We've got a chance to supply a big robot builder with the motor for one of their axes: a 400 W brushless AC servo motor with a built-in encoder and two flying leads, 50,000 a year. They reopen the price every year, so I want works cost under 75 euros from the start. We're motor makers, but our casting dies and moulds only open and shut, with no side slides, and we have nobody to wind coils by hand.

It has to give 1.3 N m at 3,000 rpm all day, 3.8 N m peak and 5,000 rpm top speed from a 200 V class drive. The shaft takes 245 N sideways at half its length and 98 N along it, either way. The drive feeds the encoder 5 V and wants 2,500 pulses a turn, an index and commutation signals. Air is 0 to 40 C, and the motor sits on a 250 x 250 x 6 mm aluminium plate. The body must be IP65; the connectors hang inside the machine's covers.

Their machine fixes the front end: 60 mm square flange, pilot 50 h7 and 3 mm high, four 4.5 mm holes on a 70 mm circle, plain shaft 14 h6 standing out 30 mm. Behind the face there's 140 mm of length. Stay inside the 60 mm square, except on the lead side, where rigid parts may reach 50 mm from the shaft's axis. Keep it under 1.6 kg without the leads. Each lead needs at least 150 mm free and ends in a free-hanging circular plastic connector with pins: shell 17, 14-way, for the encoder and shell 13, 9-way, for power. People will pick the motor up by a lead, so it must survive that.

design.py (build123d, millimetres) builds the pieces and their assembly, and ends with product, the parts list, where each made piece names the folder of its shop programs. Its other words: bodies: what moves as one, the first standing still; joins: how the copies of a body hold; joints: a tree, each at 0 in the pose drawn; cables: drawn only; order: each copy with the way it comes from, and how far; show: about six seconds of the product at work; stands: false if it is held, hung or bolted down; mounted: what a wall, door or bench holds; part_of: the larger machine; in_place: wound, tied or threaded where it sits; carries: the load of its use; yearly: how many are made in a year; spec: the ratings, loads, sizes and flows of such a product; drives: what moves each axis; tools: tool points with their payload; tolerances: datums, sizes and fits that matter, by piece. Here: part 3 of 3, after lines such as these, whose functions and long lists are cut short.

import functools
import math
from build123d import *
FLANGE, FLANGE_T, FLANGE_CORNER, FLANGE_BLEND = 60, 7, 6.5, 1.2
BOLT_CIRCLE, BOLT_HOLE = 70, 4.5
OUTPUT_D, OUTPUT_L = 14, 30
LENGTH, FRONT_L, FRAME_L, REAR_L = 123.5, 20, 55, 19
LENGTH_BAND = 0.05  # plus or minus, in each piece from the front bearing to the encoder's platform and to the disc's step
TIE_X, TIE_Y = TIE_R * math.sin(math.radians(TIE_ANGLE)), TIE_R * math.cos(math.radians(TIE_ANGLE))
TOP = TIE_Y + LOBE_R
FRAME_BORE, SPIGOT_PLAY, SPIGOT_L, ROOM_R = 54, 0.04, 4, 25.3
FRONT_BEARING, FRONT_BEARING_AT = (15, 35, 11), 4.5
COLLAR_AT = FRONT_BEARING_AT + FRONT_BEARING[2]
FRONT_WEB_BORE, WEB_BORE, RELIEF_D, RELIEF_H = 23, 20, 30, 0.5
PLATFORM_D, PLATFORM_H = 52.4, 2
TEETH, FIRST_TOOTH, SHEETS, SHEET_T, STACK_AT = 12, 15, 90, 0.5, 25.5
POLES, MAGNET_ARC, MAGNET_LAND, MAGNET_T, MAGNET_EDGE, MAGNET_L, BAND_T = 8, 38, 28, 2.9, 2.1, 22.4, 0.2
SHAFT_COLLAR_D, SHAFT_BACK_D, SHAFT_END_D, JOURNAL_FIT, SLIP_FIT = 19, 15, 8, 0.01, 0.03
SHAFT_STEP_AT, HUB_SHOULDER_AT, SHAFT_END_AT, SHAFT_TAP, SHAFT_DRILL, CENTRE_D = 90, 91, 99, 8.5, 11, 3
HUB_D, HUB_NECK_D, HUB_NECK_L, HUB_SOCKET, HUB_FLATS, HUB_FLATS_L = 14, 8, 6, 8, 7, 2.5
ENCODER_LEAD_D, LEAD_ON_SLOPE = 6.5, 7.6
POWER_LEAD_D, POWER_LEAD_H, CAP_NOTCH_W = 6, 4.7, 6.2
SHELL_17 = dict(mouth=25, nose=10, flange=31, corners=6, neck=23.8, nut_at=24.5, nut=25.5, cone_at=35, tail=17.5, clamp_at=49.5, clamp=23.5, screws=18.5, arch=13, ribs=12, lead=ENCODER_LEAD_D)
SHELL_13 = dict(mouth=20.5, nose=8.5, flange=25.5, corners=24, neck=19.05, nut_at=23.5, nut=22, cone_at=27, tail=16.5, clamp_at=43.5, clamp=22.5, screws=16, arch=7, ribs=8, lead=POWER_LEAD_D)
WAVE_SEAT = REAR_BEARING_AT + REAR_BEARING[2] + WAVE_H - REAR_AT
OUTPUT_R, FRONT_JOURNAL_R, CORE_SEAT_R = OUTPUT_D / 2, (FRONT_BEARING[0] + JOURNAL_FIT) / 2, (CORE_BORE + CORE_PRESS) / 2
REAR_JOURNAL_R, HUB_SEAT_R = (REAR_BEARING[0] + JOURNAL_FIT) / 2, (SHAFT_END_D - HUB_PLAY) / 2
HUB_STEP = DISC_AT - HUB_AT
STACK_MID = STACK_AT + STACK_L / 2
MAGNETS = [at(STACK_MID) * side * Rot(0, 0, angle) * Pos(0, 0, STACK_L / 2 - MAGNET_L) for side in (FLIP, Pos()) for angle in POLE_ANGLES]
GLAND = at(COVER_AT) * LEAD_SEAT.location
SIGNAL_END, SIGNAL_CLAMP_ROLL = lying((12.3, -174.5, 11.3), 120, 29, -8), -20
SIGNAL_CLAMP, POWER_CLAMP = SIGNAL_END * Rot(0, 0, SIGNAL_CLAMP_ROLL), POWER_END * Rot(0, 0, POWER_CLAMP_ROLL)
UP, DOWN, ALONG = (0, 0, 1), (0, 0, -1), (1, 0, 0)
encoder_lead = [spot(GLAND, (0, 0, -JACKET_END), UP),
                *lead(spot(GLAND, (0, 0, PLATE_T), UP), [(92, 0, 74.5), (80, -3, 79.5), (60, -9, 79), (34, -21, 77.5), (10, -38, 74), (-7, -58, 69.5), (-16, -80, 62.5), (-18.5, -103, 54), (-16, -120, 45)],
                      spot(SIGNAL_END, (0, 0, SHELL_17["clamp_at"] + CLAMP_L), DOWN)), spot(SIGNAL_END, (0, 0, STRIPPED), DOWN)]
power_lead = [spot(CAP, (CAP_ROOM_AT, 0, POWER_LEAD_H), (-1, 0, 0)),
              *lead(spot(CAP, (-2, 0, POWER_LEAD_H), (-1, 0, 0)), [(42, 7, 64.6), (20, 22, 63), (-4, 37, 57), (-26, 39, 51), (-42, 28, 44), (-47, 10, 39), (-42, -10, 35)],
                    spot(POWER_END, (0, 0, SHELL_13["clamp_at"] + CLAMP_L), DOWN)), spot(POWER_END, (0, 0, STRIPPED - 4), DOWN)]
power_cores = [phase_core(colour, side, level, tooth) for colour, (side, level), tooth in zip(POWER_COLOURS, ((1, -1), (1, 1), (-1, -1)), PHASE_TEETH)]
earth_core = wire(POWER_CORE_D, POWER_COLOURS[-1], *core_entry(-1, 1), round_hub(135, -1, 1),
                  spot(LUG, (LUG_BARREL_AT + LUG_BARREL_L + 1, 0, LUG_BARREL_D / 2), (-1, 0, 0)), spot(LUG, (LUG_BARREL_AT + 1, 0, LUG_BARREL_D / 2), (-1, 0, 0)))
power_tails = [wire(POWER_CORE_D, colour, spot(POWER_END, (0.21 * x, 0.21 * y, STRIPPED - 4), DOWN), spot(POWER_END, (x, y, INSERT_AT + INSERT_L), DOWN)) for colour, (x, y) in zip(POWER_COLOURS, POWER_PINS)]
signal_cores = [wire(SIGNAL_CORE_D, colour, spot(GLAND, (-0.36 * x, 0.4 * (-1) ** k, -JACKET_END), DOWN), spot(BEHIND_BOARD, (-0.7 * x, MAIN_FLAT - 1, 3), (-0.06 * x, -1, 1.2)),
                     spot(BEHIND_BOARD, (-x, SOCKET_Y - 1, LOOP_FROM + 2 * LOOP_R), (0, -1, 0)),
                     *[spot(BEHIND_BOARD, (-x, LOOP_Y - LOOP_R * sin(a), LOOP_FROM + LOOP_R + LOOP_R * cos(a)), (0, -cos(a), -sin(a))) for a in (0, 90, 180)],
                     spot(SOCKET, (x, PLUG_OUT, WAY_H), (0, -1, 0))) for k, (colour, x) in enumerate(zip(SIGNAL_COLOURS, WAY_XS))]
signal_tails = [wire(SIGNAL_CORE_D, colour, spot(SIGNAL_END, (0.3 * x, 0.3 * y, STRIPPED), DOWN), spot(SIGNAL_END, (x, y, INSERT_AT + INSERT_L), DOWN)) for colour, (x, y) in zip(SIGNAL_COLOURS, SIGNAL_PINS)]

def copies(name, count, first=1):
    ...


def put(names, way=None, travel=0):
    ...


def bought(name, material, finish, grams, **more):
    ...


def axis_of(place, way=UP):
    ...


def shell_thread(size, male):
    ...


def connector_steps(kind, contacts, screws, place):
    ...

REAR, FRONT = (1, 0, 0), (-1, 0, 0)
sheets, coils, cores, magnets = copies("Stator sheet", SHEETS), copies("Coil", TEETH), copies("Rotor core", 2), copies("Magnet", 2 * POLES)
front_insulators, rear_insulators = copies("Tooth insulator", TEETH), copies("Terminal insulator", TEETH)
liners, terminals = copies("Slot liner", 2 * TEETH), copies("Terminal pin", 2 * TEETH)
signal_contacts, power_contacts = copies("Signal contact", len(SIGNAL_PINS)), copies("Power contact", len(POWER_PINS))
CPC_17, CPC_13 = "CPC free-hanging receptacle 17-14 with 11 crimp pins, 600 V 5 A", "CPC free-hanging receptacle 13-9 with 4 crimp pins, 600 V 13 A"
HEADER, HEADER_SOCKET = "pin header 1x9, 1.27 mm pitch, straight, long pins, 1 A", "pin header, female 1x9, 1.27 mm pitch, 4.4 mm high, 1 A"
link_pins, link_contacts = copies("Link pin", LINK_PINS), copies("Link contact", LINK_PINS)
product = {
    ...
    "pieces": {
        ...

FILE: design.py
        "Photo sensor": bought("phased-array encoder photo sensor, push-pull, with comparators, 4 x interpolation and LED control, QFN32 5 x 5, 5 V, 500 kHz, 120 C", "epoxy", "dark grey plastic", 0.06),
        "Code disc": bought("chrome-on-glass code disc 32 x 8.2 x 1, 625 lines, index and 8-pole tracks", "glass", "clear", 1.9),
        "Dust seal": bought("self-adhesive polyester dot 14", "PET", "black plastic", 0.02),
        "Push-on ring": bought("push-on retaining ring for 8 mm shaft", "spring steel", "blackened steel", 0.16),
        "Emitter": bought("collimated infrared emitter 3 mm, 870 nm, 20 mA, 125 C, leads clipped", "epoxy", "clear", 0.1),
        "Board link": bought(HEADER, "PA6", "black plastic", 0.08),
        "Link pin": bought(HEADER, "brass", "gold", 0.014),
        "Link socket": bought(HEADER_SOCKET, "PA6", "black plastic", 0.12),
        "Link contact": bought(HEADER_SOCKET, "phosphor bronze", "gold", 0.02),
        "Lead socket": bought("JST GH side-entry header, 11 ways, 50 V 1 A, 105 C", "PA6", "#e9dfc0 plastic", 0.35),
        "Lead plug": bought("JST GH crimp plug, 11 ways, 50 V 1 A, 105 C", "PBT", "white plastic", 0.3),
        "Encoder lead ferrule": bought("crimp ferrule 8.8 x 6.5, cable grip", "brass", "tin", 0.54),
        "Power lead ferrule": bought("hexagon crimp ferrule 8 x 6, cable grip", "brass", "tin", 0.8),
        "Caution label": bought("self-adhesive polyester label 34 x 13", "PET", "#e6e2ea plastic", 0.06),
        "Rating label": bought("self-adhesive polyester label 28 x 20", "PET", "#cfcbcf plastic", 0.08),
        "Encoder connector": bought(CPC_17, "PA6-GF30", "black plastic", 10, threads=shell_thread(SHELL_17, True)),
        "Signal contact": bought(CPC_17, "brass", "gold", 0.45),
        "Encoder backshell": bought("CPC cable clamp backshell, shell 17", "PA6-GF30", "black plastic", 6, threads=shell_thread(SHELL_17, False)),
        "Encoder clamp bar": bought("CPC cable clamp bar, shell 17", "PA6-GF30", "black plastic", 0.8),
        "Power connector": bought(CPC_13, "PA6-GF30", "black plastic", 7.3, threads=shell_thread(SHELL_13, True)),
        "Power contact": bought(CPC_13, "brass", "tin", 0.45),
        "Power backshell": bought("CPC cable clamp backshell, shell 13", "PA6-GF30", "black plastic", 4.6, threads=shell_thread(SHELL_13, False)),
        "Power clamp bar": bought("CPC cable clamp bar, shell 13", "PA6-GF30", "black plastic", 0.7),
    },
    "bodies": {
        "stator": ["Front bracket-1"],
        "rotor": ["Shaft-1", *cores, *magnets, "Magnet band-1", "Shaft wrap-1", "Front bearing inner ring-1", "Rear bearing inner ring-1",
                  "Shaft circlip-1", "Hub shim-1", "Disc hub-1", "Hub screw-1", "Code disc-1", "Disc spacer-1", "Push-on ring-1"],
    },

    "joins": [
        *[[a, b, "weld"] for a, b in zip(sheets, sheets[1:])],  # by laser, along the chain's seam
        *[[name, "Stator frame-1", "press"] for name in sheets],  # shrunk in at 140 C with retaining compound
        *[[name, "Stator resin-1", "glue"] for name in (*coils, *front_insulators, *rear_insulators, "Winding board-1")],
        *[[name, coils[k % TEETH], "glue"] for k, name in enumerate(liners)],  # wound fast and wetted by the resin
        *[[name, rear_insulators[k % TEETH], "press"] for k, name in enumerate(terminals)],
        *[[name, other, "solder"] for k, name in enumerate(terminals) for other in (coils[k % TEETH], "Winding board-1")],
        *[["Stator resin-1", name, "glue"] for name in (sheets[0], sheets[-1])],
        *[[name, "Shaft-1", "press"] for name in cores],
        *[[name, cores[k // POLES], "glue"] for k, name in enumerate(magnets)],
        *[[name, "Magnet band-1", "glue"] for name in magnets],
        ["Shaft wrap-1", "Shaft-1", "glue"],
        ["Front bearing inner ring-1", "Shaft-1", "press"],
        ["Rear bearing inner ring-1", "Shaft-1", "press"],
        ["Oil seal-1", "Front bracket-1", "press"],
        ["Detector board-1", "Encoder base-1", "glue"],
        ["Photo sensor-1", "Detector board-1", "solder"],
        *[[name, "Detector board-1", "solder"] for name in link_pins],
        *[[name, "Encoder board-1", "solder"] for name in link_contacts],
        *[[pin, fork, "press"] for pin, fork in zip(link_pins, link_contacts)],
        ["Emitter-1", "Encoder board-1", "solder"],
        ["Lead socket-1", "Encoder board-1", "solder"],
        ["Lead plug-1", "Lead socket-1", "press"],  # it also has a latch
        ["Hub screw-1", "Shaft-1", "glue"],  # threadlocker; the screws of the body, both covers and the plate have it as a dry patch
        ["Code disc-1", "Disc hub-1", "glue"],
        ["Disc spacer-1", "Code disc-1", "glue"],
        ["Push-on ring-1", "Disc hub-1", "press"],
        ["Encoder lead bush-1", "Encoder cover-1", "press"],
        ["Dust seal-1", "Encoder board-1", "glue"],
        ["Caution label-1", "Stator frame-1", "glue"],
        ["Rating label-1", "Encoder cover-1", "glue"],
    ],
    "joints": [{"name": "shaft", "type": "hinge", "on": "stator", "moves": "rotor", "at": [0, 0, FLANGE / 2], "axis": [-1, 0, 0]}],
    # 4 x 48 turns a phase give 0.52 N m per ampere cold and 0.48 warm, with 0.05 N m of cogging from peak to peak; 3,000 rpm rated, 5,000 at most.
    # Rated losses of 75 W bring the body to 100 C on an anodised 250 x 250 x 6 plate in air of 40 C, so the encoder's chips are of the 120 and 125 C grades
    "drives": [{"joint": "shaft", "by": ["Coil-1", "Magnet-1"], "rated": 1.3, "peak": 3.8, "speed": 30000, "brake": False}],
    "tools": [{"on": "Shaft-1", "at": [-OUTPUT_L, 0, FLANGE / 2], "payload_kg": 10}],
    "carries": [{"on": ["Shaft-1"], "newtons": 245}],
    # Motor rail: a 200 V class servo drive, 2.6 A rated and 7.8 A peak (2.8 and 8.3 A warm). Three pins of the power connector, power lead (4 x 0.75 mm2), its cores U, V, W,
    #   winding board, terminal pins, four coils in series a phase, star point. Earth pin: unbroken core, lug and screw on the rear bracket.
    #   The fuse and the overload guard are in the drive.
    # Encoder rail: 5 V, 0.15 A from the drive. Encoder connector, shielded lead, plug and socket on the encoder board
    #   by the link; the sensor regulates the emitter. A, B, Z and the serial pole signal RX return as RS-422 pairs.
    # No brake and no stop button: the machine's stop circuit cuts the drive.
    "cables": [{"d": ENCODER_LEAD_D, "finish": "black rubber", "through": encoder_lead}, {"d": POWER_LEAD_D, "finish": "black rubber", "through": power_lead},
               *power_cores, earth_core, *power_tails, *signal_cores, *signal_tails],
    "order": [
        {"group": "stator", "steps": [
            put(sheets[0]), *[put(name, REAR, 5) for name in sheets[1:]],
            put(liners[:TEETH], REAR, 50), put(liners[TEETH:], REAR, 50), *[put(front_insulators[k::2], FRONT, 10) for k in (0, 1)],
            *[put(rear_insulators[k::2], REAR, 10) for k in (0, 1)], put(terminals, REAR, 10),
            # Opened out straight, the chain leaves the winding nozzle a lane of 2 to 5 between full coils. It is drawn shut
            {"put": coils, "in_place": "wound"}, put("Winding board-1", REAR, 10), {"put": ["Stator resin-1"], "in_place": "poured"},
            put("Stator frame-1", FRONT, 60)]},
        {"group": "rotor", "steps": [
            put("Shaft-1"), *[put(name, REAR, 80) for name in cores],
            # The magnets are bonded unmagnetised. The banded rotor is magnetised, then balanced to G2.5 by drilling the cores' two collars
            *[put(name, axis_of(place, ALONG), 10) for name, place in zip(magnets, MAGNETS)], {"put": ["Magnet band-1"], "in_place": "wound"},
            put(["Rear bearing inner ring-1", "Rear bearing outer ring-1"], REAR, 25)]},
        {"group": "rear end", "steps": [
            put("Rear bracket-1"), put("Earth lug-1", FRONT, 25), put("Lock washer-1", FRONT, 25), put("Earth screw-1", FRONT, 30), put("Wave washer-1", FRONT, 25), put("O-ring-2", FRONT, 8)]},
        {"group": "detector", "steps": [
            put("Detector board-1"), put("Photo sensor-1", REAR, 5), put(["Board link-1", *link_pins], REAR, 8), put("Encoder base-1", FRONT, 20)]},
        # With the hub turning on an expanding arbor, the disc's track is centred to 0.005 under a microscope before its adhesive is cured
        {"group": "disc", "steps": [put("Disc hub-1"), put("Code disc-1", REAR, 8), put("Disc spacer-1", REAR, 8), put("Push-on ring-1", REAR, 8)]},
        {"group": "main board", "steps": [put("Encoder board-1"), put("Lead socket-1", REAR, 8), put("Emitter-1", FRONT, 8), put(["Link socket-1", *link_contacts], FRONT, 8)]},
        {"group": "cover", "steps": [
            put("Encoder cover-1"), put("Encoder lead ferrule-1", axis_of(GLAND), 10), put("Encoder lead bush-1", axis_of(GLAND), 10),
            put("Encoder lead plate-1", axis_of(GLAND), 10), put(copies("Plate screw", 2), axis_of(GLAND), 10)]},
        {"group": "lead cover", "steps": [put("Power lead cover-1"), put("Power lead bush-1", DOWN, 15), put("Power lead ferrule-1", DOWN, 15)]},
        connector_steps("Encoder", signal_contacts, copies("Clamp screw", 2), SIGNAL_CLAMP),
        connector_steps("Power", power_contacts, copies("Clamp screw", 2, 3), POWER_CLAMP),
        put("Front bracket-1"), put(["Front bearing inner ring-1", "Front bearing outer ring-1"], REAR, 25), put("Bearing shim-1", REAR, 15), put("Bore circlip-1", REAR, 15), put("O-ring-1", REAR, 8),
        put("@rotor", REAR, 60), put("Shaft circlip-1", FRONT, 40), put("@stator", REAR, 85),
        # The power lead's cores are first threaded through the lead cover's gasket and the bracket's slot, to the earth lug and the winding board
        put("@rear end", REAR, 35), put(copies("Tie screw", 4), FRONT, 90), put("Oil seal-1", FRONT, 40),
        put("Lead cover gasket-1", UP, 10), put("@lead cover", UP, 20), put(copies("Lead cover sleeve", 2), UP, 20), put(copies("Lead cover screw", 2), UP, 25),
        put("@detector", REAR, 15), put(copies("Base washer", 2), REAR, 20), put(copies("Lock washer", 2, 2), REAR, 20), put(copies("Base screw", 2), REAR, 25),
        # With the wave washer holding the rotor forward, the sensor's height over the shaft's shoulder and the hub's step are gauged, and the shim is picked in steps of 0.05
        put("Hub shim-1", REAR, 20), put("@disc", REAR, 20), put("Dust ring-1", REAR, 20), put("@main board", REAR, 15), put(copies("Board screw", 4), REAR, 15),
        # Direct current from U to V holds the rotor. Through the live board, a key turns the hub to the index and holds it while the screw
        # clamps it on the shim; the base's slots take up what is left
        put("Hub screw-1", REAR, 20), put("Dust seal-1", REAR, 10), {"put": ["Lead plug-1"], "path": [[0, 0, -4], [15, 0, 0]]},
        put("Cover gasket-1", REAR, 25), put("@cover", REAR, 35), put(copies("Cover screw", 4), REAR, 40),
        put("@Encoder connector", axis_of(SIGNAL_END), 20), put("@Power connector", UP, 20),
        put(["Caution label-1", "Rating label-1"], (0, -1, 0), 10), {"put": ["Shaft wrap-1"], "in_place": "wound"},
    ],
    "show": [{"move": {"shaft": 90}, "seconds": 0.8}, {"move": {"shaft": 180}, "seconds": 0.8}, {"move": {"shaft": 1080}, "seconds": 2.2, "steady": True}, {"move": {"shaft": 0}, "seconds": 2.2}],
    # These lengths keep the gap between the code disc and its sensor within the hub shim's range, and the hub's fit centres the disc
    "tolerances": {
        "Front bracket": {"datums": [[0, FRAME_BORE / 2 + 1, FRONT_L], [0, 0, COLLAR_AT - 1], [TIE_X, TIE_Y, FRONT_L - 1]],
                          "features": [{"at": [0, RELIEF_D / 2 + 1, FRONT_BEARING_AT], "place": LENGTH_BAND}]},
        "Stator frame": {"datums": [[0, FRAME_BORE / 2 + 1, 0], [0, 0, FRAME_L / 2], [TIE_X, TIE_Y, 1]],
                         "features": [{"at": [0, FRAME_BORE / 2 + 1, FRAME_L], "place": LENGTH_BAND}]},
        "Rear bracket": {"datums": [[0, FRAME_BORE / 2 + 1, 0], [0, 0, WAVE_SEAT - 1], [0, TOP, 2]],
                         "features": [{"at": [0, WEB_BORE / 2 + 1, REAR_L + PLATFORM_H], "place": LENGTH_BAND}]},
        "Shaft": {"datums": [[0, FRONT_JOURNAL_R + 1, COLLAR_AT], [0, CORE_SEAT_R, STACK_MID]],
                  "features": [{"at": [0, HUB_SEAT_R + 1, HUB_SHOULDER_AT], "place": LENGTH_BAND}, {"at": [0, HUB_SEAT_R, SHAFT_END_AT - 2], "size": "js5"}]},
        "Disc hub": {"datums": [[0, HUB_SEAT_R + 1, 0], [0, SHAFT_END_D / 2, HUB_SOCKET / 2]],
                     "features": [{"at": [0, HUB_NECK_D / 2 + 1, HUB_STEP], "place": LENGTH_BAND}, {"at": [0, SHAFT_END_D / 2, HUB_SOCKET / 2], "size": "H6"}]},
    },
    "spec": {
        "grams": 1360, "volts": 200, "watts": 400, "ip": 65,
        "mates": [["Front bracket-1", f"PCD {BOLT_CIRCLE}"]],
        "loads": [{"joint": "shaft", "newton_metres": 3.8}, {"on": "Shaft-1", "newtons": 245, "way": [0, 0, -1], "at": [-OUTPUT_L / 2, 0, FLANGE / 2]},
                  {"on": "Shaft-1", "newtons": 98, "way": [1, 0, 0], "at": [-OUTPUT_L, 0, FLANGE / 2]}],
    },
}
